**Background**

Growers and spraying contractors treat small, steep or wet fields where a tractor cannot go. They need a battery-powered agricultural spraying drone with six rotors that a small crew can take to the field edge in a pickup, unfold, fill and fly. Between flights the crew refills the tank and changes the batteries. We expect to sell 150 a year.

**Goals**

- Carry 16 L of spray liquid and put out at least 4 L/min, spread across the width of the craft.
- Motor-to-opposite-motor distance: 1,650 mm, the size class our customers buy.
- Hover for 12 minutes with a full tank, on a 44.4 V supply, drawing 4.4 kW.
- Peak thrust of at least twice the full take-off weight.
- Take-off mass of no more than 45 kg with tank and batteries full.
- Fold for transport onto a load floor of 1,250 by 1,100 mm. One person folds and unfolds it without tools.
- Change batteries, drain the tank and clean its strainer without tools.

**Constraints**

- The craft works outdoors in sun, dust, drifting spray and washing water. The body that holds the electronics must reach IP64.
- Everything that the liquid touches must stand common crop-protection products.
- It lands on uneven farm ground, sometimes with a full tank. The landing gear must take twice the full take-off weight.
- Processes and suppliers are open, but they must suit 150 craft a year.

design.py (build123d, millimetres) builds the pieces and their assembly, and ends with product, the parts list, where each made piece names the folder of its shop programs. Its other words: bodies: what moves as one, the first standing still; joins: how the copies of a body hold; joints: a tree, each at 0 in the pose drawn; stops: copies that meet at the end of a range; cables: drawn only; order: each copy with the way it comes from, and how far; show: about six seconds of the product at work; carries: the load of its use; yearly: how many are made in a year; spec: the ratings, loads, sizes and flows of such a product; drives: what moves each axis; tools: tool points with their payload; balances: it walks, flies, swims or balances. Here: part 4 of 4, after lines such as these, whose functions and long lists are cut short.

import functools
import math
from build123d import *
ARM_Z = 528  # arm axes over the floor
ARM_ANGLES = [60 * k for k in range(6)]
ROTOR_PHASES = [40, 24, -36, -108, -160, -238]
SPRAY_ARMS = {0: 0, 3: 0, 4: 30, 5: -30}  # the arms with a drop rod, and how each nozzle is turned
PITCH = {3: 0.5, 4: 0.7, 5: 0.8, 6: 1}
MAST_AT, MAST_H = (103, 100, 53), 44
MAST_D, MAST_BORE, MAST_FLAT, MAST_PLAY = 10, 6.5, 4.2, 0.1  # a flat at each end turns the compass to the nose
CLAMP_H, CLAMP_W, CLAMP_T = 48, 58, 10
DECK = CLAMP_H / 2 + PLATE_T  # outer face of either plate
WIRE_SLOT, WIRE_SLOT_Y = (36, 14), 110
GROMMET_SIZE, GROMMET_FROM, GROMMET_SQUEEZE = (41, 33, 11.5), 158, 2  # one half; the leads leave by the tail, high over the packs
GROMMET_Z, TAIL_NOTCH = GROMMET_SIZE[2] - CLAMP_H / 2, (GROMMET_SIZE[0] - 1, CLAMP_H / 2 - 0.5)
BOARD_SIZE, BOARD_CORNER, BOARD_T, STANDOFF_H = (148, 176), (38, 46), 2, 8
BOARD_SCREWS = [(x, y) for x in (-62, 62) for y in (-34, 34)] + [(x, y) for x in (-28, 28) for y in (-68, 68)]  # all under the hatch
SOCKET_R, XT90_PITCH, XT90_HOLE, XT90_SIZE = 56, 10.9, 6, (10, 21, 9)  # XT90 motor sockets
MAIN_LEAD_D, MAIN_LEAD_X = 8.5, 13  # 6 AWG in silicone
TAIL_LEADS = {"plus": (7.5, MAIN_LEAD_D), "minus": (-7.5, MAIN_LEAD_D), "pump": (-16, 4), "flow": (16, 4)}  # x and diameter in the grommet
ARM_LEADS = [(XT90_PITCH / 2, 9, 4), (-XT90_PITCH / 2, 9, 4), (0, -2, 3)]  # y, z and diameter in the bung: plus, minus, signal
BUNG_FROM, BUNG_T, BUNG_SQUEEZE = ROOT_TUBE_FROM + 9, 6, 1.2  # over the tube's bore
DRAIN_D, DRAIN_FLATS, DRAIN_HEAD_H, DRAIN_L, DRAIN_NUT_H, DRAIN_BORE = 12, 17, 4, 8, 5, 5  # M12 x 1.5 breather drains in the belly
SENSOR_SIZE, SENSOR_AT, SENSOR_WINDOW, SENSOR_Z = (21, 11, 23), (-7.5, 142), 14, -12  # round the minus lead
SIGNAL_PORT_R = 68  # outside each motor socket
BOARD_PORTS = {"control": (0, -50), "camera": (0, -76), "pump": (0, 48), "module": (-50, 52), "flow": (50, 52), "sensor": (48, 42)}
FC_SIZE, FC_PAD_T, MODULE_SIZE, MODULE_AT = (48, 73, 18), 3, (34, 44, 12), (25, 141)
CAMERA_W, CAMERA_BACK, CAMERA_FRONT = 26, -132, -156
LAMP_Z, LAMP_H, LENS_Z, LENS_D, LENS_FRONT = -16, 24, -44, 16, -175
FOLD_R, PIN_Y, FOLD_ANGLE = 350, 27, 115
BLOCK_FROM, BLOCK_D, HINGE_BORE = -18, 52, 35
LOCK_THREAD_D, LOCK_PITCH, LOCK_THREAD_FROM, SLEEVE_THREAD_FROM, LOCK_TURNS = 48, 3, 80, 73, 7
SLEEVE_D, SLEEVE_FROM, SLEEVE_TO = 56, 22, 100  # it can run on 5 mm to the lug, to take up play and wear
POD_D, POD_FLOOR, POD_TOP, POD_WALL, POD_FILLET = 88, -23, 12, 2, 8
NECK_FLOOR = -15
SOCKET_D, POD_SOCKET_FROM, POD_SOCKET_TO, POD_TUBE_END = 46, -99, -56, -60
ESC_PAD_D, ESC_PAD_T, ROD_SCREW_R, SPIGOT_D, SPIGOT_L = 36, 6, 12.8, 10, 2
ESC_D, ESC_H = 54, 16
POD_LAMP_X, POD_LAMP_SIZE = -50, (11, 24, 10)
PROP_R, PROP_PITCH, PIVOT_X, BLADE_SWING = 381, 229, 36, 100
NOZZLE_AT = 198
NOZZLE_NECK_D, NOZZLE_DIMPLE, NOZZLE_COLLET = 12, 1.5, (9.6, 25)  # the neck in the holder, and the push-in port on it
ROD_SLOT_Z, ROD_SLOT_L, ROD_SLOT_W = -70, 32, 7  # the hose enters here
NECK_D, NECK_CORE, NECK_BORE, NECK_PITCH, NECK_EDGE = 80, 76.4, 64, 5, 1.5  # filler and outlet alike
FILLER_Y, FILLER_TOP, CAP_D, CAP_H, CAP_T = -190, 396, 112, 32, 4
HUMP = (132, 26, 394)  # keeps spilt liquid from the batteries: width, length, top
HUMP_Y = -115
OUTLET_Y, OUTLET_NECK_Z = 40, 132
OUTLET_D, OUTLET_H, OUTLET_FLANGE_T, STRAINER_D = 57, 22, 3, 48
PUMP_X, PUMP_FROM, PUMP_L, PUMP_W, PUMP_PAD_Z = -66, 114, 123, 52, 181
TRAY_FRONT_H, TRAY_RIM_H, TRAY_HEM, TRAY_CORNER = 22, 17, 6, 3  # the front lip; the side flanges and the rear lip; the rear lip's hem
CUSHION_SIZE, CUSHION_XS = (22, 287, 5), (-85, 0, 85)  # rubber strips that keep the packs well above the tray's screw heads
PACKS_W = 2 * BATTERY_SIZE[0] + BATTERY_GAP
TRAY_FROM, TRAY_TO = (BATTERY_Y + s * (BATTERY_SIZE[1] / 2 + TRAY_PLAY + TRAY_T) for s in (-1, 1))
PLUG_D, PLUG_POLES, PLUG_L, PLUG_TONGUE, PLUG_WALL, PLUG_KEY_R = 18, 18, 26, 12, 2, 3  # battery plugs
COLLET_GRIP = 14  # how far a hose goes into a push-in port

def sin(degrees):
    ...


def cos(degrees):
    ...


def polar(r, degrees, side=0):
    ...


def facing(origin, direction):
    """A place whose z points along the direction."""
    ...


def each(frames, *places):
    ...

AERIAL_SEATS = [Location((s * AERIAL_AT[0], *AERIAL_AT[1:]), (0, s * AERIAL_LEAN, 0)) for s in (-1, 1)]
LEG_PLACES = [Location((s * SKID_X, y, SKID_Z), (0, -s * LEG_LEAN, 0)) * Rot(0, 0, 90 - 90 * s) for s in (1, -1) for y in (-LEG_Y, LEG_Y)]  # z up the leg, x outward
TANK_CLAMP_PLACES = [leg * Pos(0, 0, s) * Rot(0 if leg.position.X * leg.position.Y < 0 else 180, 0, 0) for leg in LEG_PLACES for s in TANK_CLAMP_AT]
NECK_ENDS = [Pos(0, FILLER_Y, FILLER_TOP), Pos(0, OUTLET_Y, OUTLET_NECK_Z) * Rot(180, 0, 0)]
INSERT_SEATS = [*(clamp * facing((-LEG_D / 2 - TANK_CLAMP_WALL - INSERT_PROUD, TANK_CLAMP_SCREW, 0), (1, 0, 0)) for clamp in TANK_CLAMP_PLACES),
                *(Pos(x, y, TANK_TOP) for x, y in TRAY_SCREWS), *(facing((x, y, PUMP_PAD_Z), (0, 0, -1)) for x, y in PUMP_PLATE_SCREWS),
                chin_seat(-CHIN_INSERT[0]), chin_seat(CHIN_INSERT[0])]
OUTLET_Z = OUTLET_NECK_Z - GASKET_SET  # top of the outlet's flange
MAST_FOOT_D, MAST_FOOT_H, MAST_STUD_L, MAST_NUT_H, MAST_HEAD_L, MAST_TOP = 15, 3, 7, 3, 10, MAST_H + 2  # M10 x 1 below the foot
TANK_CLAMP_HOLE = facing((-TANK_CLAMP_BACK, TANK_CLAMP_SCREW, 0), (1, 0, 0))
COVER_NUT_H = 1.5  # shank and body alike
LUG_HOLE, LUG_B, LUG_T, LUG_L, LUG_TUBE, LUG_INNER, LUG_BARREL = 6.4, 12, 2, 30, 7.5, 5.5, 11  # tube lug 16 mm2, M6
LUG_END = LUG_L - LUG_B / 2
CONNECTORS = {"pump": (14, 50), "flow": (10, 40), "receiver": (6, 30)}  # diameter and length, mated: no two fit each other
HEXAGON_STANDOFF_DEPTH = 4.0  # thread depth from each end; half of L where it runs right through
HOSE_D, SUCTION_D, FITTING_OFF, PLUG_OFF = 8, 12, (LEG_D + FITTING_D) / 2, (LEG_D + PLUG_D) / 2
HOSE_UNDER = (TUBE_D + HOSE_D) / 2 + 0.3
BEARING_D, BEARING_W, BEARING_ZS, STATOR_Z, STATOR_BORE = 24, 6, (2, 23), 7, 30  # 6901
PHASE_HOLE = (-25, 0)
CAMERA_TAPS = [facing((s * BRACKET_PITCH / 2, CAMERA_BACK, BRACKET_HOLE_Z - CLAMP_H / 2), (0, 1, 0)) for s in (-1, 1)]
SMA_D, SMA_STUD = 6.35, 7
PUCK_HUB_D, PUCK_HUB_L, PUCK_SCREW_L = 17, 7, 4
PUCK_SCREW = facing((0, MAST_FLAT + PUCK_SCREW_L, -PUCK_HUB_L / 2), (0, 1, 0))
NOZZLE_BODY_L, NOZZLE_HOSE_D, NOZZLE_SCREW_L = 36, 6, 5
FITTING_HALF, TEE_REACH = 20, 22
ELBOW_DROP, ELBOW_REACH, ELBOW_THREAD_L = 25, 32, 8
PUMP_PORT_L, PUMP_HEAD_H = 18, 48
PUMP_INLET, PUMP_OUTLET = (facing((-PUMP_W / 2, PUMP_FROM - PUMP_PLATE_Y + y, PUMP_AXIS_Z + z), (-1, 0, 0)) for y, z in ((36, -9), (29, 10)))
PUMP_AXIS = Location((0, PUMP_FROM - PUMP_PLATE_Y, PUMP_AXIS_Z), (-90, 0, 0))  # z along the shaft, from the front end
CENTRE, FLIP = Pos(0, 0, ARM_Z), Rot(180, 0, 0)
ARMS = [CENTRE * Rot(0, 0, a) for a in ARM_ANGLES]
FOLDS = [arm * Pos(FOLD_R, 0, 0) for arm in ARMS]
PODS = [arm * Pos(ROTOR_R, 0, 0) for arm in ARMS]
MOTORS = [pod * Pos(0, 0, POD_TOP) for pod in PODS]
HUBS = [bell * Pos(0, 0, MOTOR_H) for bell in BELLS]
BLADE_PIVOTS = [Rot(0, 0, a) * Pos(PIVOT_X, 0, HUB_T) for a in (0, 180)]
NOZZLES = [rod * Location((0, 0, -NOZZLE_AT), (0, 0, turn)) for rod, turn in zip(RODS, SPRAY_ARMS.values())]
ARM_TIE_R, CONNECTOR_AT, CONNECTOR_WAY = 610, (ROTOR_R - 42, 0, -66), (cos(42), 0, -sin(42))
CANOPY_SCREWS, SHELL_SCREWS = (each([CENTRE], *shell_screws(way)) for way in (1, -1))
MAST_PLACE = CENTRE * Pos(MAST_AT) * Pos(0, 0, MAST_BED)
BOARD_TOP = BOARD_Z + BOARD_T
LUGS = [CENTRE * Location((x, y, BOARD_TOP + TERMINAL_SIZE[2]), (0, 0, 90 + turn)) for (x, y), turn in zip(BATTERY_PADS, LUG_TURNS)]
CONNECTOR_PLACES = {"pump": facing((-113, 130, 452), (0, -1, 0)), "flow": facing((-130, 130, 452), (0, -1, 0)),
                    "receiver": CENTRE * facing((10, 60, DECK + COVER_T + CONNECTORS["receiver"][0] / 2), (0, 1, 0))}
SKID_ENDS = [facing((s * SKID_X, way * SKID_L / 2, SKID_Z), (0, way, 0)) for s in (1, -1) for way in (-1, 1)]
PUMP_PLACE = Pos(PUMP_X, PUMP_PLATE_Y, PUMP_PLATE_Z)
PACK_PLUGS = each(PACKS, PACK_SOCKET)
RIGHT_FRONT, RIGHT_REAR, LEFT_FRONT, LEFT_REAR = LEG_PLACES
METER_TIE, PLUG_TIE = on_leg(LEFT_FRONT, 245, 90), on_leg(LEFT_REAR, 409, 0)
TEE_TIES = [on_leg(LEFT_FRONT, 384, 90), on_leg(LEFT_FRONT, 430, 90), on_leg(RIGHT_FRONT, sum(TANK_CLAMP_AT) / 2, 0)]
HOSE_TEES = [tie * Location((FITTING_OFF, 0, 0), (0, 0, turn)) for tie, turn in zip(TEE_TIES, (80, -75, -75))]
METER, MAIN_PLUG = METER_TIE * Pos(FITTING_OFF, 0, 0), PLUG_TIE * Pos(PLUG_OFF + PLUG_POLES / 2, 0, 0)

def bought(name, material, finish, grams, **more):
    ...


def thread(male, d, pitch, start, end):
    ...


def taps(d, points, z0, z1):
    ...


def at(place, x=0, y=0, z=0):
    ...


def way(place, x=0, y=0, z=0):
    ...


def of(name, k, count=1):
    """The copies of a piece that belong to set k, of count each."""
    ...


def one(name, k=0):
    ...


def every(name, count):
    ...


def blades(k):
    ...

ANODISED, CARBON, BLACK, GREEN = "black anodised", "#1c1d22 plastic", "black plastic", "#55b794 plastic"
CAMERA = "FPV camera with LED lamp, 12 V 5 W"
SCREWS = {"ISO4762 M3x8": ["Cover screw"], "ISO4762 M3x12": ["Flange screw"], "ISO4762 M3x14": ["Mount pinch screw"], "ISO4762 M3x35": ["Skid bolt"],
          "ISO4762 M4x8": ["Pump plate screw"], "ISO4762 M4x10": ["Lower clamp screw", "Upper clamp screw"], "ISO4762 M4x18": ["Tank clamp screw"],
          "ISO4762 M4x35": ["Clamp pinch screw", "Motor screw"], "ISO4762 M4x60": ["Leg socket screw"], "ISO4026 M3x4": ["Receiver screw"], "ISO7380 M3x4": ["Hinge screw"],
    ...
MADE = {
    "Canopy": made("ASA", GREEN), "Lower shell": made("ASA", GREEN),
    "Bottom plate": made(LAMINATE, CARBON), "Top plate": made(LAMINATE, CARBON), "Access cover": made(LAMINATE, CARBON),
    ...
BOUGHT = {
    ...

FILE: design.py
    "Satellite receiver": bought("GNSS receiver with compass, 5 V 0.5 W", "ABS", "light grey plastic", 30, threads=[thread(False, 3, PITCH[3], at(PUCK_SCREW), at(PUCK_SCREW, z=-PUCK_SCREW_L))]),
    "Mast nut": bought("panel nut M10 x 1, 13 across flats", "brass", "nickel", 1.8, threads=[thread(False, MAST_D, 1, (0, 0, 0), (0, 0, MAST_NUT_H))]),
    "Aerial": bought("2.4 GHz whip aerial with SMA bulkhead", "TPE", BLACK, 14, threads=[thread(True, SMA_D, 0.706, (0, 0, 0), (0, 0, -SMA_STUD))]),
    "Aerial nut": bought("SMA nut 1/4-36", "brass", "brass", 0.5, threads=[thread(False, SMA_D, 0.706, (0, 0, 0), (0, 0, 2))]),
    "Camera": bought(CAMERA, "aluminium", ANODISED, 55, threads=[thread(False, 3, PITCH[3], at(tap), at(tap, z=-7)) for tap in CAMERA_TAPS]),
    "Camera lamp": bought(CAMERA, "PC", "white plastic", 1),
    "Cover nut": bought("knurled broaching nut M3 for laminate, 4.2 mm hole", "stainless steel A2", "stainless steel", 0.3, threads=taps(3, [(0, 0)], -COVER_NUT_H, COVER_NUT_H)),
    "Standoff": bought("hexagon standoff M3 x 8, female-female, 5.5 across flats, brass", "brass", "brass", 1.41,
                       threads=[*taps(3, [(0, 0)], 0, HEXAGON_STANDOFF_DEPTH), *taps(3, [(0, 0)], STANDOFF_H, HEXAGON_STANDOFF_DEPTH)]),
    **{name: bought("self-adhesive closed-cell foam tape, 3 mm, cut to size", "foam", finish, grams) for name, finish, grams in (
        ("Seam tape", "grey rubber", 0.2), ("End tape", "grey rubber", 0.2), ("Leg collar", "black rubber", 0.7), ("Lamp collar", "black rubber", 0.3), ("Lens collar", "black rubber", 0.3))},
    "Breather drain": bought("breather drain plug M12 x 1.5 with O-ring and porous filter, IP66", "PA6", BLACK, 2, threads=[thread(True, DRAIN_D, 1.5, (0, 0, 0), (0, 0, -DRAIN_L))]),
    "Drain nut": bought("castellated lock nut M12 x 1.5 for a breather drain", "PA6", BLACK, 0.7, threads=[thread(False, DRAIN_D, 1.5, (0, 0, 0), (0, 0, DRAIN_NUT_H))]),
    "Skid plug": bought("tube end plug for tube dia. 19 x 1-2", "polyethylene", BLACK, 1.5, flexible=True),
    **{name: {"bought": size, "material": "stainless steel A2", "finish": "stainless steel"} for size, names in SCREWS.items() for name in names}}

# ---------------------------------------------------------------- bodies and joints
SIX, SPRAY = range(len(ARM_ANGLES)), list(SPRAY_ARMS)
OPEN, OFF, PAST = 360 * LOCK_TURNS, 360 * 10, 85  # a sleeve run back, and off its thread; how far an arm folds while the next one is straight
ROD_PARTS = ("Rod flange", "Drop rod", "Nozzle holder", "Nozzle screw", "Nozzle body", "Nozzle cap", "Arm tie", "Hose connector")
bodies = {"frame": []}
for k in SIX:
    n = k + 1
    bodies[f"arm {n}"] = [*(one(name, k) for name in ("Hinge outer", "Sleeve ring", "Outer tube", "Motor mount", "Mount locating screw", "Lead bush", "Speed controller", "Arm lamp", "Motor base", "Motor stator")),
                          one("Hinge screw", 2 * k + 1), one("Hinge liner", 2 * k + 1), *of("Friction washer", k, 2), *of("Mount pinch screw", k, 2), *of("Motor bearing", k, 2), *of("Motor screw", k, 4),
                          *([one(name, SPRAY.index(k)) for name in ROD_PARTS] + of("Flange screw", SPRAY.index(k), 3) if k in SPRAY else [])]
    bodies[f"sleeve {n}"] = [one("Lock sleeve", k)]
    bodies[f"propeller {n}"] = [*(one(name, k) for name in ("Motor bell", "Motor magnets", "Hub", "Hub strap")), *of("Hub screw", k, 4), *of("Blade bush", k, 2),
                                *of("Blade washer", k, 4), *of("Blade shim", k, 4), *of("Wave washer", k, 2), *of("Pivot bolt", k, 2)]
    bodies[f"blade {n}a"], bodies[f"blade {n}b"] = ([name] for name in blades(k))
bodies["cap"] = ["Filler cap-1", "Neck gasket-1", "Breather-1"]
bodies["ring nut"] = ["Ring nut-1", "Neck gasket-2"]
bodies["outlet"] = ["Outlet-1", "Strainer-1", "Outlet elbow-1"]  # it is turned to aim the elbow, and comes off with the nut once the hose is pulled
bodies["pump shaft"] = ["Pump rotor-1"]


def parked(k, turns=0):
    """Rotor k with its hub across the arm, and both blades folded inboard."""
    return {f"rotor {k + 1}": (90 - ROTOR_PHASES[k]) % 360 + 360 * turns, f"blade {k + 1}a": 90, f"blade {k + 1}b": -90}


joints, stops = [], []
for k in SIX:
    n, following = k + 1, (k + 1) % 6
    first = {**parked(k), **parked(following), **parked((k + 2) % 6), f"lock {n}": OPEN, f"lock {following + 1}": OPEN, f"fold {following + 1}": PAST}
    # The sleeve locks the fold for flight; with the sleeve run back, the arm is swung by hand and stays where it is put. Off its thread the sleeve stays on the tube
    joints += [{"name": f"fold {n}", "type": "hinge", "on": "frame", "moves": f"arm {n}", "at": at(FOLDS[k], y=PIN_Y), "axis": [0, 0, 1], "range": [0, FOLD_ANGLE], "after": first,
                "holds_by": [one("Friction washer", 2 * k + 1), one("Hinge root", k)]},
               {"name": f"lock {n}", "type": "screw", "on": f"arm {n}", "moves": f"sleeve {n}", "at": at(FOLDS[k]), "axis": way(FOLDS[k], x=1), "pitch": LOCK_PITCH, "range": [0, OFF], "comes_out": True},
               {"name": f"rotor {n}", "type": "hinge", "on": f"arm {n}", "moves": f"propeller {n}", "at": at(MOTORS[k]), "axis": [0, 0, 1]}]
    stops += [{"joint": f"fold {n}", "at": end, "between": [one("Hinge outer", k), one("Hinge root", k)]} for end in (0, FOLD_ANGLE)]
    stops += [{"joint": f"lock {n}", "at": 0, "between": [one("Lock sleeve", k), one("Hinge root", k)]}]
    for i, (letter, pivot) in enumerate(zip("ab", BLADE_PIVOTS)):
        joints += [{"name": f"blade {n}{letter}", "type": "hinge", "on": f"propeller {n}", "moves": f"blade {n}{letter}", "at": at(HUBS[k] * pivot), "axis": [0, 0, 1],
                    "range": [-BLADE_SWING, BLADE_SWING], "holds_by": [of("Blade washer", 2 * k + i, 2)[0], blades(k)[i]]}]
        stops += [{"joint": f"blade {n}{letter}", "at": end, "between": [blades(k)[i], one("Hub", k)]} for end in (-BLADE_SWING, BLADE_SWING)]
joints += [{"name": "cap", "type": "screw", "on": "frame", "moves": "cap", "at": [0, FILLER_Y, FILLER_TOP], "axis": [0, 0, 1], "pitch": NECK_PITCH, "range": [0, 360 * 4], "comes_out": True},
           {"name": "ring nut", "type": "screw", "on": "frame", "moves": "ring nut", "at": at(NECK_ENDS[1]), "axis": [0, 0, -1], "pitch": NECK_PITCH, "range": [0, 360 * 3], "comes_out": True},
           {"name": "outlet", "type": "hinge", "on": "ring nut", "moves": "outlet", "at": at(NECK_ENDS[1]), "axis": [0, 0, 1], "holds_by": ["Neck gasket-2", "Outlet-1"]},
           {"name": "pump", "type": "hinge", "on": "frame", "moves": "pump shaft", "at": at(PUMP_PLACE * PUMP_AXIS), "axis": [0, 1, 0]}]
drives = [{"joint": f"rotor {k + 1}", "by": [one("Motor stator", k), one("Motor magnets", k)], "rated": 2.5, "peak": 5.5, "speed": 4400 * 6} for k in SIX]
drives += [{"joint": "pump", "by": ["Pump-1", "Pump rotor-1"], "rated": 0.15, "peak": 0.3, "speed": 3000 * 6}]

# Glue is epoxy on tubes, liners, rods and lamps, heat-conducting silicone under the speed controllers, sealant under the mast, and adhesive backing elsewhere.
SEAM_TAPES = [*every("Seam tape", 4), *every("End tape", 2)]
joins = [["Distribution board-1", "Damping pad-1", "glue"], ["Damping pad-1", "Flight controller-1", "glue"], ["Top plate-1", "Power module-1", "glue"],
         ["Top plate-1", "Radio receiver-1", "glue"], ["Bottom plate-1", "Current sensor-1", "glue"], ["Strainer-1", "Outlet-1", "press"], ["Neck gasket-1", "Filler cap-1", "press"], ["Neck gasket-2", "Ring nut-1", "press"], ["Mast-1", "Canopy-1", "glue"],
         ["Lamp collar-1", "Camera-1", "glue"], ["Lens collar-1", "Camera-1", "glue"], ["Grommet-2", "Lead clamp-1", "clamp"], *([name, "Distribution board-1", "solder"] for name in every("Board terminal", 2)),
         *([name, "Lower shell-1", "glue"] for name in SEAM_TAPES), *([one("Leg collar", i), one("Leg socket", i), "glue"] for i in range(4)),
         *([name, "Battery tray-1", "glue"] for name in every("Battery cushion", len(CUSHION_XS))), ["Plug tie-1", "Main plug-1", "tie"], ["Plug tie-1", "Leg-4", "tie"],
         *([name, "Tank-1", "weld"] for name in every("Tank boss", len(INSERT_SEATS))), *([name, "Top plate-1", "press"] for name in every("Cover nut", 6)),
         *([strap, held, "tie"] for strap in every("Battery strap", 2) for held in ("Battery-1", "Battery-2", "Battery tray-1")),
         *([one("Fitting tie", i), held, "tie"] for i, pair in enumerate((("Flow meter-1", "Leg-3"), ("Hose tee-1", "Leg-3"), ("Hose tee-2", "Leg-3"), ("Hose tee-3", "Leg-1"))) for held in pair)]
joins += [["Battery plug-1", "Main plug-1", "press"], *([one("Pack plug", i), one("Battery", i), "press"] for i in range(2)), *([one("Motor plug", k), one("Motor socket", k), "press"] for k in SIX)]
for k in SIX:
    joins += [[one(a, k), one(b, k), how] for a, b, how in (
        ("Root tube", "Hinge root", "glue"), ("Outer tube", "Hinge outer", "glue"), ("Motor mount", "Outer tube", "clamp"), ("Arm seal", "Root tube", "press"),
        ("Lead bush", "Motor mount", "press"), ("Speed controller", "Motor mount", "glue"), ("Arm lamp", "Motor mount", "glue"), ("Tube bung", "Root tube", "press"), ("Arm clamp", "Root tube", "clamp"))]
    joins += [[one("Motor socket", k), "Distribution board-1", "solder"], [one("Board fuse", k), "Distribution board-1", "solder"], *([liner, one(half, k), "glue"] for liner, half in zip(of("Hinge liner", k, 2), ("Hinge root", "Hinge outer")))]
    joins += [[name, one("Hinge outer", k), "press"] for name in of("Friction washer", k, 2)]
for i, k in enumerate(SPRAY):
    joins += [[one("Drop rod", i), one("Rod flange", i), "glue"], [one("Nozzle holder", i), one("Drop rod", i), "glue"], [one("Arm tie", i), one("Outer tube", k), "tie"]]
for i in range(4):
    joins += [[half, one("Leg", i), "clamp"] for half in of("Tee half", i, 2)]
    joins += [*([clamp, one("Leg", i), "clamp"] for clamp in of("Tank clamp", i, 2)), [one("Skid pad", i), one("Skid", i // 2), "press"], [one("Skid plug", i), one("Skid", i // 2), "press"]]


# ---------------------------------------------------------------- order of assembly
def put(names, direction=None, travel=30):
    return {"put": [names] if isinstance(names, str) else names, **({"from": list(direction), "travel": travel} if direction else {})}


def laid_in(names, how):
    return {"put": names, "in_place": how}


def group(name, steps, direction, travel, **how):
    return [{"group": name, "steps": steps}, {**put(f"@{name}", direction, travel), **how}]


def along_z(name, places, travel=30, first=0):
    """One step for each copy, which comes down its own axis."""
    return [put(one(name, first + i), way(place, z=1), travel) for i, place in enumerate(places)]


ABOVE, BELOW = (0, 0, 1), (0, 0, -1)


def arm_steps(k):
    out, inward, side = way(ARMS[k], x=1), way(ARMS[k], x=-1), way(ARMS[k], y=1)
    motor = [one(name, k) for name in ("Motor base", "Motor stator", "Motor bell", "Motor magnets")] + of("Motor bearing", k, 2)
    pod = [put(one("Motor mount", k)), put(one("Lead bush", k), inward, 60), put(one("Arm lamp", k), BELOW), put(one("Speed controller", k), ABOVE, 40), put(motor, ABOVE), put(of("Motor screw", k, 4), BELOW, 45)]
    liners, screws, washers, springs = (of(name, k, 2) for name in ("Hinge liner", "Hinge screw", "Friction washer", "Disc spring"))
    knuckle = [put(one("Hinge outer", k)), put(liners[1], inward, 40), put(one("Sleeve ring", k), out, 60), put(washers[0], ABOVE), put(washers[1], BELOW)]
    return group(f"arm {k + 1}", [
        put(one("Hinge root", k)), put(liners[0], out, 50), put(one("Root tube", k), inward, 50), put(screws[0], side), put(one("Tube bung", k), inward), *group(f"knuckle {k + 1}", knuckle, out, 50),
        put(one("Hinge pin", k), ABOVE, 55), *(put(spring, BELOW) for spring in springs), put(one("Pin washer", k), BELOW), put(one("Pin nut", k), BELOW), put(one("Outer tube", k), out, 90), put(screws[1], side), put(one("Lock sleeve", k), out, 410),
        *group(f"pod {k + 1}", pod, out, 50), put(one("Mount locating screw", k), side), put(of("Mount pinch screw", k, 2), ABOVE), put(one("Arm seal", k), inward, 100)], out, 110)


def propeller_steps(k):
    washers, shims = of("Blade washer", k, 4), of("Blade shim", k, 4)
    stack = [of("Blade bush", k, 2), shims[0::2], of("Wave washer", k, 2), shims[1::2], washers[0::2], blades(k), washers[1::2], one("Hub strap", k), of("Pivot bolt", k, 2)]
    return [*group(f"propeller {k + 1}", [put(one("Hub", k)), *(put(names, ABOVE) for names in stack)], ABOVE, 30), put(of("Hub screw", k, 4), ABOVE)]


def rod_steps(i):
    return [*group(f"rod {i + 1}", [put(one("Rod flange", i)), put(one("Drop rod", i), BELOW, 40), put(one("Nozzle holder", i), BELOW)], BELOW, 20), put(of("Flange screw", i, 3), BELOW, 200),
            put([one("Nozzle body", i), one("Nozzle cap", i)], BELOW), put(one("Nozzle screw", i), way(NOZZLES[i], x=-1))]


def leg_steps(i):
    leg = LEG_PLACES[i]
    return [put(one("Leg", i), way(leg, z=-1), 50), put(one("Leg bolt", i), way(leg, x=-1), 35), put(one("Leg nut", i), way(leg, x=1)), put(of("Tank clamp", i, 2)[1], way(leg, z=-1), 360),
            put(of("Tank clamp", i, 2)[0], way(leg, z=-1), 310)]


def skid_steps(side):
    legs, out, inward = (2 * side, 2 * side + 1), way(LEG_PLACES[2 * side], x=1), way(LEG_PLACES[2 * side], x=-1)
    skid = [put(one("Skid", side)), *(put(one(name, i), way(SKID_ENDS[i], z=1), 100) for name in ("Skid pad", "Skid plug") for i in legs)]
    return [put([of("Tee half", i, 2)[1] for i in legs], inward), *group(f"skid {side + 1}", skid, out, 40), put([of("Tee half", i, 2)[0] for i in legs], out),
            put(of("Tee screw", side, 8), out), put(of("Tee nut", side, 8), inward), put(of("Skid bolt", side, 2), out, 45), put(of("Skid nut", side, 2), inward)]


order = [
    put("Bottom plate-1"), put(every("Arm clamp", 6), ABOVE), put(every("Lower clamp screw", 24), BELOW), put(every("Shell post", 4), ABOVE), put(every("Lower post screw", 4), BELOW),
    put(every("Standoff", len(BOARD_SCREWS)), ABOVE), put(every("Standoff screw", len(BOARD_SCREWS)), BELOW),
    *group("camera", [put(["Camera-1", "Camera lamp-1"]), put("Camera bracket-1", (0, 1, 0)), put(every("Camera screw", 2), (0, 1, 0))], ABOVE, 60), put("Lamp collar-1", (0, -1, 0)),
    put(every("Bracket screw", 2), ABOVE), put(every("Bracket nut", 2), BELOW),
    *group("board", [put("Distribution board-1"), put([*every("Motor socket", 6), *every("Board terminal", 2)], ABOVE), put(every("Board fuse", 6), BELOW), put("Damping pad-1", ABOVE), put("Flight controller-1", ABOVE)], ABOVE, 60),
    put(every("Board screw", len(BOARD_SCREWS)), ABOVE), put(["Current sensor-1", "Grommet-1"], ABOVE, 60), put(every("Lead lug", 2), ABOVE, 40), put(every("Terminal screw", 2), ABOVE, 40),
    put("Grommet-2", ABOVE, 50), put("Lead clamp-1", ABOVE, 60), put(every("Lead clamp screw", 2), BELOW), put(every("Leg pillar", 4), ABOVE, 60),
    *group("top plate", [put("Top plate-1"), put(every("Cover nut", 6), BELOW)], ABOVE, 30), put(every("Upper clamp screw", 12), ABOVE), put(every("Upper post screw", 4), ABOVE),
    put(["Power module-1", "Radio receiver-1"], ABOVE),
    *group("lower shell", [put("Lower shell-1"), put(every("Breather drain", 2), BELOW), put(every("Drain nut", 2), ABOVE)], BELOW, 70),
    *along_z("Sealing washer", SHELL_SCREWS, first=4), *along_z("Shell screw", SHELL_SCREWS), put("Lens collar-1", (0, -1, 0), 50), put(SEAM_TAPES, ABOVE),
    *(put(one(name, i), way(leg, z=-1), 70) for name in ("Leg socket", "Leg collar") for i, leg in enumerate(LEG_PLACES)), put(every("Leg socket screw", 16), ABOVE, 70),
    *(step for i in range(4) for step in leg_steps(i)), *skid_steps(0), *skid_steps(1),
    *group("tank", [put("Tank-1"), *(put([one("Tank boss", i), one("Tank insert", i)], way(seat, z=1)) for i, seat in enumerate(INSERT_SEATS)), put("Battery tray-1", ABOVE), put(every("Tray screw", 4), ABOVE),
                    put(every("Battery cushion", len(CUSHION_XS)), ABOVE),
                    *group("drain", [put("Outlet-1"), put("Strainer-1", ABOVE), put("Ring nut-1", BELOW, 40), put("Neck gasket-2", ABOVE, 40)], BELOW, 30, lead=NECK_PITCH, at=at(NECK_ENDS[1])), put("Outlet elbow-1", BELOW),
                    *group("pump", [put(["Pump-1", "Pump rotor-1"]), put("Pump plate-1", ABOVE), put(every("Pump screw", 4), ABOVE)], BELOW, 60), put(every("Pump plate screw", 4), BELOW, 20),
                    *group("cap", [put("Filler cap-1"), put("Neck gasket-1", BELOW, 40), put("Breather-1", ABOVE)], ABOVE, 40, lead=NECK_PITCH, at=at(NECK_ENDS[0]))], (0, -1, 0), 520),
    *(step for name in ("Clamp limiter", "Tank clamp washer", "Tank clamp screw") for step in along_z(name, each(TANK_CLAMP_PLACES, TANK_CLAMP_HOLE))),
    *(step for k in SIX for step in arm_steps(k)), put(every("Arm locating screw", 6), ABOVE), put(every("Clamp pinch screw", 12), ABOVE, 45), put(every("Motor plug", 6), ABOVE, 45),
    put("Access cover-1", ABOVE), put(every("Cover screw", 6), ABOVE), put("Receiver connector-1", ABOVE),
    *group("canopy", [put("Canopy-1"), *along_z("Aerial", AERIAL_SEATS), *along_z("Aerial nut", each(AERIAL_SEATS, FLIP)), put("Mast-1", ABOVE), put("Mast nut-1", BELOW),
                      put("Satellite receiver-1", ABOVE), put("Receiver screw-1", (0, 1, 0))], ABOVE, 50), *along_z("Sealing washer", CANOPY_SCREWS), *along_z("Canopy screw", CANOPY_SCREWS),
    *(step for i in range(len(SPRAY)) for step in rod_steps(i)),
    *(put(name, way(tie, x=1)) for name, tie in zip(["Flow meter-1", *every("Hose tee", 3), "Main plug-1"], [METER_TIE, *TEE_TIES, PLUG_TIE])),
    laid_in([*every("Fitting tie", 4), "Plug tie-1"], "tied"), laid_in(every("Arm tie", 4), "tied"),
    put([*every("Hose connector", 4), "Pump connector-1", "Meter connector-1"], BELOW),  # each hangs between two hoses or leads, which are drawn as cables
    *(step for k in SIX for step in propeller_steps(k)),
    {"put": every("Battery", 2), "path": [[0, 0, TRAY_RIM_H - CUSHION_SIZE[2]], [0, 400, 0]]}, laid_in(every("Battery strap", 2), "tied"), put(every("Pack plug", 2), (0, 1, 0)), put("Battery plug-1", way(MAIN_PLUG, z=-1), 14)]

# ---------------------------------------------------------------- cables and hoses
def lead(d, finish, *stations):
    """A station is (point, direction, body); without a direction the lead runs smoothly through, and without a body it is on the frame."""
    points, through = [Vector(station[0]) for station in stations], []
    for k, station in enumerate(stations):
        _, direction, body = (*station, None, None)[:3]
        if direction is None:
            direction = (points[k] - points[k - 1]).normalized() + (points[k + 1] - points[k]).normalized()
        through.append([body or "frame", [round(v, 2) for v in points[k]], [round(v, 4) for v in Vector(direction).normalized()]])
    return {"d": d, "finish": finish, "through": through}


def on(place, point, direction=None, body=None):
    return (at(place, *point), direction and way(place, *direction), body)


RED, SHEATH, HOSE = "#b3202a plastic", "black rubber", "clear"
OUTWARD, INWARD, AHEAD, ASTERN = (1, 0, 0), (-1, 0, 0), (0, -1, 0), (0, 1, 0)
SLACK_FROM, SLACK_R, SLACK_PITCH = 182, 12, 56  # two loose turns in the root tube feed the fold
ESC_TOP, FC_SOCKET_Y, FC_SOCKET_Z = POD_FLOOR + ESC_PAD_T + ESC_H, FC_SIZE[1] / 2 - 7, BOARD_TOP + FC_PAD_T + FC_SIZE[2] - 5
PLUG_TOP, MODULE_FRONT, MODULE_TOP = BOARD_TOP + 3 * XT90_SIZE[2] - 3, MODULE_AT[1] - MODULE_SIZE[1] / 2, DECK + MODULE_SIZE[2]
MAIN_BEND, PLUG_BEND = 30, 38  # the main leads' least radius, and the twisted pair's at a plug
CHANNEL_Y = (TRAY_FROM + HUMP_Y + HUMP[1] / 2) / 2  # the cross hose lies between the tray's front lip and the tank's hump


def through_arm(k, phase, y, z):
    """From the root tube, through the fold's liners, to the speed controller."""
    arm, body, rise = ARMS[k], f"arm {k + 1}", SLACK_PITCH / (2 * math.pi * SLACK_R)
    turns = [on(arm, (SLACK_FROM + SLACK_PITCH * i / 4, *polar(SLACK_R, phase + 90 * i)), (rise, *polar(1, phase + 90 * i + 90))) for i in range(8)]
    straight = polar(11, phase)
    return [on(arm, (SLACK_FROM - 30, *polar(8, phase - 80)), (1, 0, 0)), *turns, on(FOLDS[k], (BLOCK_FROM - 10, *straight), OUTWARD), on(FOLDS[k], (BLOCK_FROM, *straight), OUTWARD),
            on(FOLDS[k], (SLEEVE_TO, *straight), OUTWARD, body), on(PODS[k], (POD_TUBE_END - 10, y, z), OUTWARD, body), on(PODS[k], (-ESC_D / 2, y, min(z, ESC_TOP - 2)), OUTWARD, body)]


def through_bung(arm, i):
    return [on(arm, (x, *ARM_LEADS[i][:2]), OUTWARD) for x in (BUNG_FROM, BUNG_FROM + BUNG_T)]


def arm_leads(k):
    arm, pod, body = ARMS[k], PODS[k], f"arm {k + 1}"
    power = [lead(4, colour, on(arm, (SOCKET_R, s * XT90_PITCH / 2, PLUG_TOP), ABOVE), on(arm, (SOCKET_R + 13, s * XT90_PITCH / 2, PLUG_TOP + 13), OUTWARD),
                  *through_bung(arm, i), *through_arm(k, phase, s * 4.5, -5)) for i, (s, colour, phase) in enumerate(((1, RED, 300), (-1, SHEATH, 180)))]
    signal = lead(ARM_LEADS[2][2], SHEATH, on(arm, (SIGNAL_PORT_R, 0, BOARD_TOP), ABOVE), on(arm, (SIGNAL_PORT_R + 13, 0, BOARD_TOP + 14), OUTWARD),
                  *through_bung(arm, 2), *through_arm(k, 60, 0, 1))
    phases = [lead(3, SHEATH, on(pod, (PHASE_HOLE[0] + 4, y, ESC_TOP), (-1, 0, 5), body), on(MOTORS[k], (PHASE_HOLE[0] - 2, y, STATOR_Z), (-1, 0, 5), body)) for y in (-3.4, 0, 3.4)]
    lamp = lead(2, SHEATH, on(pod, (POD_LAMP_X, 0, NECK_FLOOR), ABOVE, body), on(pod, (POD_LAMP_X, 0, NECK_FLOOR + 2), ABOVE, body),
                on(pod, (POD_LAMP_X + 7, 0, NECK_FLOOR + 9), OUTWARD, body), on(pod, (-ESC_D / 2, 0, NECK_FLOOR + 8), OUTWARD, body))
    return [*power, signal, *phases, lamp]


def inside(point, direction=None):
    return on(CENTRE, point, direction)


def port(name):
    return inside((*BOARD_PORTS[name], BOARD_TOP), ABOVE)


def to_controller(x, end=1):
    return [inside((x, end * (FC_SOCKET_Y + 10), FC_SOCKET_Z + 16), (0, -end, 0)), inside((x, end * FC_SOCKET_Y, FC_SOCKET_Z + 6), BELOW), inside((x, end * FC_SOCKET_Y, FC_SOCKET_Z), BELOW)]


def down_slot(x):
    """From the front of a module on the top plate, down through the slot, and forward under the plate."""
    z, r = DECK + MODULE_SIZE[2] / 2, MODULE_FRONT - WIRE_SLOT_Y
    return [inside((x, MODULE_FRONT, z), AHEAD), inside((x, WIRE_SLOT_Y, z - r), BELOW), inside((x, WIRE_SLOT_Y - r, z - 2 * r), AHEAD)]


def through_tail(name):
    return [inside((TAIL_LEADS[name][0], y, GROMMET_Z), ASTERN) for y in (GROMMET_FROM, GROMMET_FROM + GROMMET_SIZE[1])]


def connector_end(name, end):
    return on(CONNECTOR_PLACES[name], (0, 0, end * CONNECTORS[name][1] / 2), ABOVE)


def twisted_pair(corners, first, twist):
    """The stations of two main leads that wind round each other along a curve, by twist degrees in all. The first lead starts toward first, and the second lies opposite."""
    path, across, pair, steps = Edge.make_bezier(*corners), Vector(first), ([], []), math.ceil(abs(twist) / 60)
    r = MAIN_LEAD_D / 2 + 0.2
    for k in range(steps + 1):
        centre, along = path @ (k / steps), path % (k / steps)
        across = (across - along * across.dot(along)).normalized()
        onward, slope = along.cross(across), r * math.radians(twist) / path.length * (1 if 0 < k < steps else 0.5)
        for stations, s in zip(pair, (1, -1)):
            stations.append((centre + across * s * r, along + onward * s * slope))
        across = across * cos(twist / steps) + onward * sin(twist / steps)
    return pair


def plug_pole(s, end):
    """At the main plug's upper (end 1) or lower face, in the way from the board to the packs."""
    return on(MAIN_PLUG, (s * PLUG_POLES / 2, 0, end * PLUG_L), BELOW)


def battery_leads():
    """They cross before the current sensor, leave by the tail, and run twisted to the left rear leg, well above the way that the packs take."""
    crossing = [inside((3, 124, -1), (7, 12, -4))], [inside((1, 123, -10), (-19, 24, -9))]
    level, over_plug = ARM_Z + GROMMET_Z, Vector(at(MAIN_PLUG, 0, -PLUG_BEND, PLUG_L + PLUG_BEND))
    pair = twisted_pair([(0, 214, level), (0, 290, level), (-165, 290, 480), over_plug + (0, 90, 0), over_plug], OUTWARD, -765)
    return [lead(MAIN_LEAD_D, colour, on(LUGS[k], (LUG_END, 0, LUG_TUBE / 2), OUTWARD), *crossing[k], *through_tail(name), *pair[k], plug_pole(1 - 2 * k, 1))
            for k, (name, colour) in enumerate((("plus", RED), ("minus", SHEATH)))]


def pack_pole(pack, side, sense):
    return on(PACK_PLUGS[pack], (side * PLUG_POLES / 2, 0, PLUG_L), (0, 0, sense))


def behind_pack(pack, x, rise=0):
    return on(PACK_PLUGS[pack], (x, -rise, PLUG_L + MAIN_BEND), OUTWARD)


def pack_leads():
    """One harness in braided sleeving: twisted from the battery plug to the left pack, from where plus lies on the series link."""
    start, end = Vector(at(MAIN_PLUG, 0, -PLUG_BEND, -PLUG_L - PLUG_BEND)), Vector(at(PACK_PLUGS[0], -PLUG_POLES / 2 - MAIN_BEND, -MAIN_LEAD_D / 2, PLUG_L + MAIN_BEND))
    plus, minus = twisted_pair([start, start + (0, 60, 0), end - (80, 0, 0), end], way(MAIN_PLUG, x=1), 380)
    return [lead(MAIN_LEAD_D, RED, plug_pole(1, -1), *plus, behind_pack(0, PACKS_W / 4, MAIN_LEAD_D), behind_pack(1, PLUG_POLES / 2 - MAIN_BEND, MAIN_LEAD_D), pack_pole(1, 1, -1)),
            lead(MAIN_LEAD_D, SHEATH, plug_pole(-1, -1), *minus, pack_pole(0, -1, -1)),
            lead(MAIN_LEAD_D, SHEATH, pack_pole(0, 1, 1), behind_pack(0, PLUG_POLES / 2 + MAIN_BEND), behind_pack(1, -PLUG_POLES / 2 - MAIN_BEND), pack_pole(1, -1, -1))]

def hose_to_nozzle(k, *start):
    arm, body, connector = ARMS[k], f"arm {k + 1}", ARMS[k] * facing(CONNECTOR_AT, CONNECTOR_WAY)
    return [lead(HOSE_D, HOSE, *start, on(arm, (FOLD_R - 20, 0, -62), OUTWARD), on(arm, (ARM_TIE_R, 0, -HOSE_UNDER), OUTWARD, body), on(arm, (ARM_TIE_R + 100, 0, -HOSE_UNDER - 3), (12, 0, -1), body),
                 on(connector, (0, 0, -18), ABOVE, body)),
            lead(NOZZLE_HOSE_D, HOSE, on(connector, (0, 0, 18), ABOVE, body), on(connector, (0, 0, 45), ABOVE, body), on(PODS[k], (1, 0, POD_FLOOR + ROD_SLOT_Z - 24), BELOW, body),
                 on(PODS[k], (0, 0, POD_FLOOR - NOZZLE_AT + NOZZLE_COLLET[1] - COLLET_GRIP), BELOW, body))]


def pump_port(place, sense):
    return [on(PUMP_PLACE * place, (0, 0, z), (0, 0, sense)) for z in (PUMP_PORT_L - COLLET_GRIP, PUMP_PORT_L)[::sense]]


def run_end(fitting, end, sense):
    return on(fitting, (0, 0, end * FITTING_HALF), (0, 0, sense))


def branch(tee, sense):
    return on(tee, (TEE_REACH, 0, 0), (sense, 0, 0))


# Rails:   44.4 V from two packs in series, by the main plug and two 6 AWG leads to the board's terminals: 120 A in hover, 360 A for seconds at full thrust.
#          Full thrust, 147 N a rotor at 4250 rpm and 60 A, needs the 50 V of charged packs; at 44.4 V a rotor gives about 115 N.
#          12 V, 0.5 A from the board's converter, for camera, lamp and the flow meter's own 5 V regulator, which limits a short in that lead to 140 mA.
#          5 V, 3 A from the power module, for flight controller, receivers and current sensor alone.
#          Each motor socket has an 80 A fuse under the board, against fire; each pack has its protection board, and the board fuses its three small outlets.
# Motors:  each by three phase leads from its 80 A speed controller; that by two 12 AWG leads from an XT90 socket, and a signal lead from the board.
#          Each arm lamp hangs on its speed controller's 5 V.  The pump, with its own controller, is on a 5 A fuse of the board.
# Sensors: inertial units and barometer in the flight controller; satellite receiver and radio by leads to it; flow meter by the board; video by coax to the radio.
#          The board's divider and the current sensor round the minus lead give the flight controller volts and amps: it counts the charge, and lands before the packs are flat.
# Compass: crossed and twisted, the power leads make 1.2 uT of level field at the receiver in hover; the flight controller takes that off by the current sensor.
# Wet:     the board is varnished, and its two terminals again once they are tight.
# Stop:    no brakes and no wired button. The radio disarms the motors, and the main plug cuts all power.
cables = [
    *(cable for k in SIX for cable in arm_leads(k)),
    *battery_leads(), *pack_leads(),
    lead(3, SHEATH, port("control"), inside((0, BOARD_PORTS["control"][1], FC_SOCKET_Z + 6), ABOVE), *to_controller(0, -1)),
    lead(3, SHEATH, port("camera"), inside((0, -90, 4), AHEAD), inside((0, CAMERA_BACK, 8), AHEAD), inside((0, CAMERA_BACK - 12, LAMP_Z + LAMP_H / 2), BELOW)),
    lead(2, SHEATH, *down_slot(15), inside((8, 60, 21.5), AHEAD), inside((8, -115, 21.5), AHEAD), inside((8, CAMERA_BACK - 12, LAMP_Z + LAMP_H / 2), BELOW)),
    lead(3, RED, *down_slot(-15), inside((-34, 80, 6), (-1, -1, 0)), inside((*BOARD_PORTS["module"], BOARD_TOP), BELOW)),
    *(lead(3, SHEATH, *down_slot(x), *to_controller(x)) for x in (-11, 11)),
    lead(2, SHEATH, port("sensor"), inside((38, 58, 13), (-1, 1, 0)), inside((19, 96, 12), (-1, 2, 0)), inside((SENSOR_AT[0] + 6, SENSOR_AT[1] - 10, 11), (-3, 5, 0)),
         inside((*SENSOR_AT, SENSOR_SIZE[2] - CLAMP_H / 2), BELOW)),
    lead(2, SHEATH, on(MAST_PLACE, (0, 0, MAST_TOP), BELOW), on(MAST_PLACE, (0, 0, -MAST_STUD_L), BELOW), inside((MAST_AT[0] - 6, MAST_AT[1] - 7, DECK + 9), (-1, -1, 0)),
         inside((70, 20, DECK + 8), ), inside((40, -20, DECK + 8), INWARD), connector_end("receiver", -1)),
    lead(2, SHEATH, connector_end("receiver", 1), inside((6, WIRE_SLOT_Y - 10, DECK + 7), ASTERN), inside((3, WIRE_SLOT_Y, CLAMP_H / 2), BELOW), inside((0, WIRE_SLOT_Y - 10, 15), AHEAD), *to_controller(-5)),
    *(lead(2, SHEATH, on(CENTRE * seat, (0, 0, -SMA_STUD), BELOW), inside((s * 100, -14, DECK + 15), AHEAD), inside((s * 78, -70, DECK + 15), (-s, 0, 0)), inside((s * 56, -30, DECK + 15), ASTERN),
           inside((MODULE_AT[0] + s * 20, 90, DECK + 19), ), inside((MODULE_AT[0] + s * 8, MODULE_FRONT, MODULE_TOP + 8), ASTERN),
           inside((MODULE_AT[0] + s * 8, MODULE_FRONT + 8, MODULE_TOP), BELOW)) for s, seat in zip((-1, 1), AERIAL_SEATS)),
    lead(4, SHEATH, port("pump"), inside((-4, 63, 5), (-1, 2, 0)), inside((-18, 98, -1), (-1, 8, -3)), inside((-22, SENSOR_AT[1] - 3, GROMMET_Z), ASTERN), *through_tail("pump"),
         ((-26, 211, 493), (-1, 0, -2)), ((-60, 198, 472), (-4, -1, 0)), ((-102, 182, 462), ), connector_end("pump", -1)),
    lead(4, SHEATH, port("flow"), inside((42, 68, 7), (-1, 1, 0)), inside((19, 102, 0), (-1, 12, -4)), *through_tail("flow"),
         ((10, 215, 492), (-1, 0, -1)), ((-60, 208, 469), (-5, -1, 0)), ((-114, 186, 460), ), connector_end("flow", -1)),
    lead(4, SHEATH, connector_end("pump", 1), ((-110, 60, 447), ), ((-122, -10, 432), ), ((-168, -22, 372), ), ((-192, -26, 300), ),
         ((-184, -40, 240), ), ((-150, -62, 200), ), ((-100, -62, 165), ), ((-62, -20, 143), ), ((-60, PUMP_FROM, 140), ASTERN)),
    lead(4, SHEATH, connector_end("flow", 1), ((-118, 65, 447), AHEAD), ((-131, -7, 433), ), ((-177, -20, 374), ), ((-224, -40, 325), ), on(METER, (14, -30, 22), ), on(METER, (14, -7, -6), (0, 1, 0))),
    lead(SUCTION_D, HOSE, ((-ELBOW_REACH, OUTLET_Y, OUTLET_Z - OUTLET_H - ELBOW_DROP), INWARD), ((-100, 44, 86), ), ((-158, 102, 114), (0, 5, 2)), *pump_port(PUMP_INLET, -1)),
    lead(HOSE_D, HOSE, *pump_port(PUMP_OUTLET, 1), ((-160, 85, 156), ), on(LEFT_FRONT, (-36, -40, 170), ), on(LEFT_FRONT, (-12, 14, 182), ), run_end(METER, -1, 1)),
    lead(HOSE_D, HOSE, run_end(METER, 1, 1), run_end(HOSE_TEES[0], -1, 1)), lead(HOSE_D, HOSE, run_end(HOSE_TEES[0], 1, 1), run_end(HOSE_TEES[1], -1, 1)),
    lead(HOSE_D, HOSE, branch(HOSE_TEES[0], 1), ((-90, CHANNEL_Y, 382), OUTWARD), ((90, CHANNEL_Y, 382), OUTWARD), ((140, -108, 374), ), on(HOSE_TEES[2], (TEE_REACH + 34, -18, 30), (0, 18, -30)), branch(HOSE_TEES[2], -1)),
    *hose_to_nozzle(0, run_end(HOSE_TEES[2], -1, -1), on(HOSE_TEES[2], (-12, 28, -FITTING_HALF - 30), (-12, 28, 0)), ((260, -20, 342), ), ((272, -6, 425), )),
    *hose_to_nozzle(3, branch(HOSE_TEES[1], 1), ((-230, -72, 450), )),
    *hose_to_nozzle(4, run_end(HOSE_TEES[1], 1, 1), ((-133, -112, 468), (0, -1, 0))),
    *hose_to_nozzle(5, run_end(HOSE_TEES[2], 1, 1), ((172, -95, 420), ), ((152, -190, 460), ))]

SENSES = [1, -1] * 3
product = {
    "name": "Agricultural spraying hexacopter, 1650 mm, 16 L",
    "yearly": 150,
    "pieces": {**{name: {"folder": name.lower().replace(" ", "_"), **entry} for name, entry in MADE.items()}, **BOUGHT},
    "bodies": bodies, "joins": joins, "joints": joints, "stops": stops, "drives": drives, "cables": cables, "order": order,
    "tools": [{"on": "Tank-1", "at": [0, 0, 270], "payload_kg": 16}],
    "balances": True,
    "carries": [{"on": ["Tank-1"], "newtons": 160}],
    "show": [{"move": {**{f"rotor {k + 1}": 1440 * SENSES[k] for k in SIX}, "pump": 2880}, "seconds": 3, "steady": True},
             {"move": {joint: value for k in SIX for joint, value in {**parked(k, 4 * SENSES[k]), f"lock {k + 1}": OPEN}.items()}, "seconds": 1.5},
             {"move": {f"fold {k + 1}": FOLD_ANGLE for k in SIX}, "seconds": 1.5},
             {"move": {f"fold {k + 1}": 0 for k in SIX}, "seconds": 1.5}],
    "spec": {"grams": 15000 + 2 * 3640,
             "volts": 44.4, "watts": 4400, "run_hours": 0.2,  # hovering with a full tank
             "ip": 64,
             "loads": [{"on": one("Motor mount", k), "newtons": 147, "way": [0, 0, 1], "at": at(MOTORS[k])} for k in (0, 3)] + [{"joint": "rotor 1", "newton_metres": 5.5}],
             "flows": [{"of": "water", "bar": 0.03, "in": [0, FILLER_Y, FILLER_TOP - 10], "out": [-ELBOW_REACH + 4, OUTLET_Y, OUTLET_Z - OUTLET_H - ELBOW_DROP], "bore": 8}]},
}
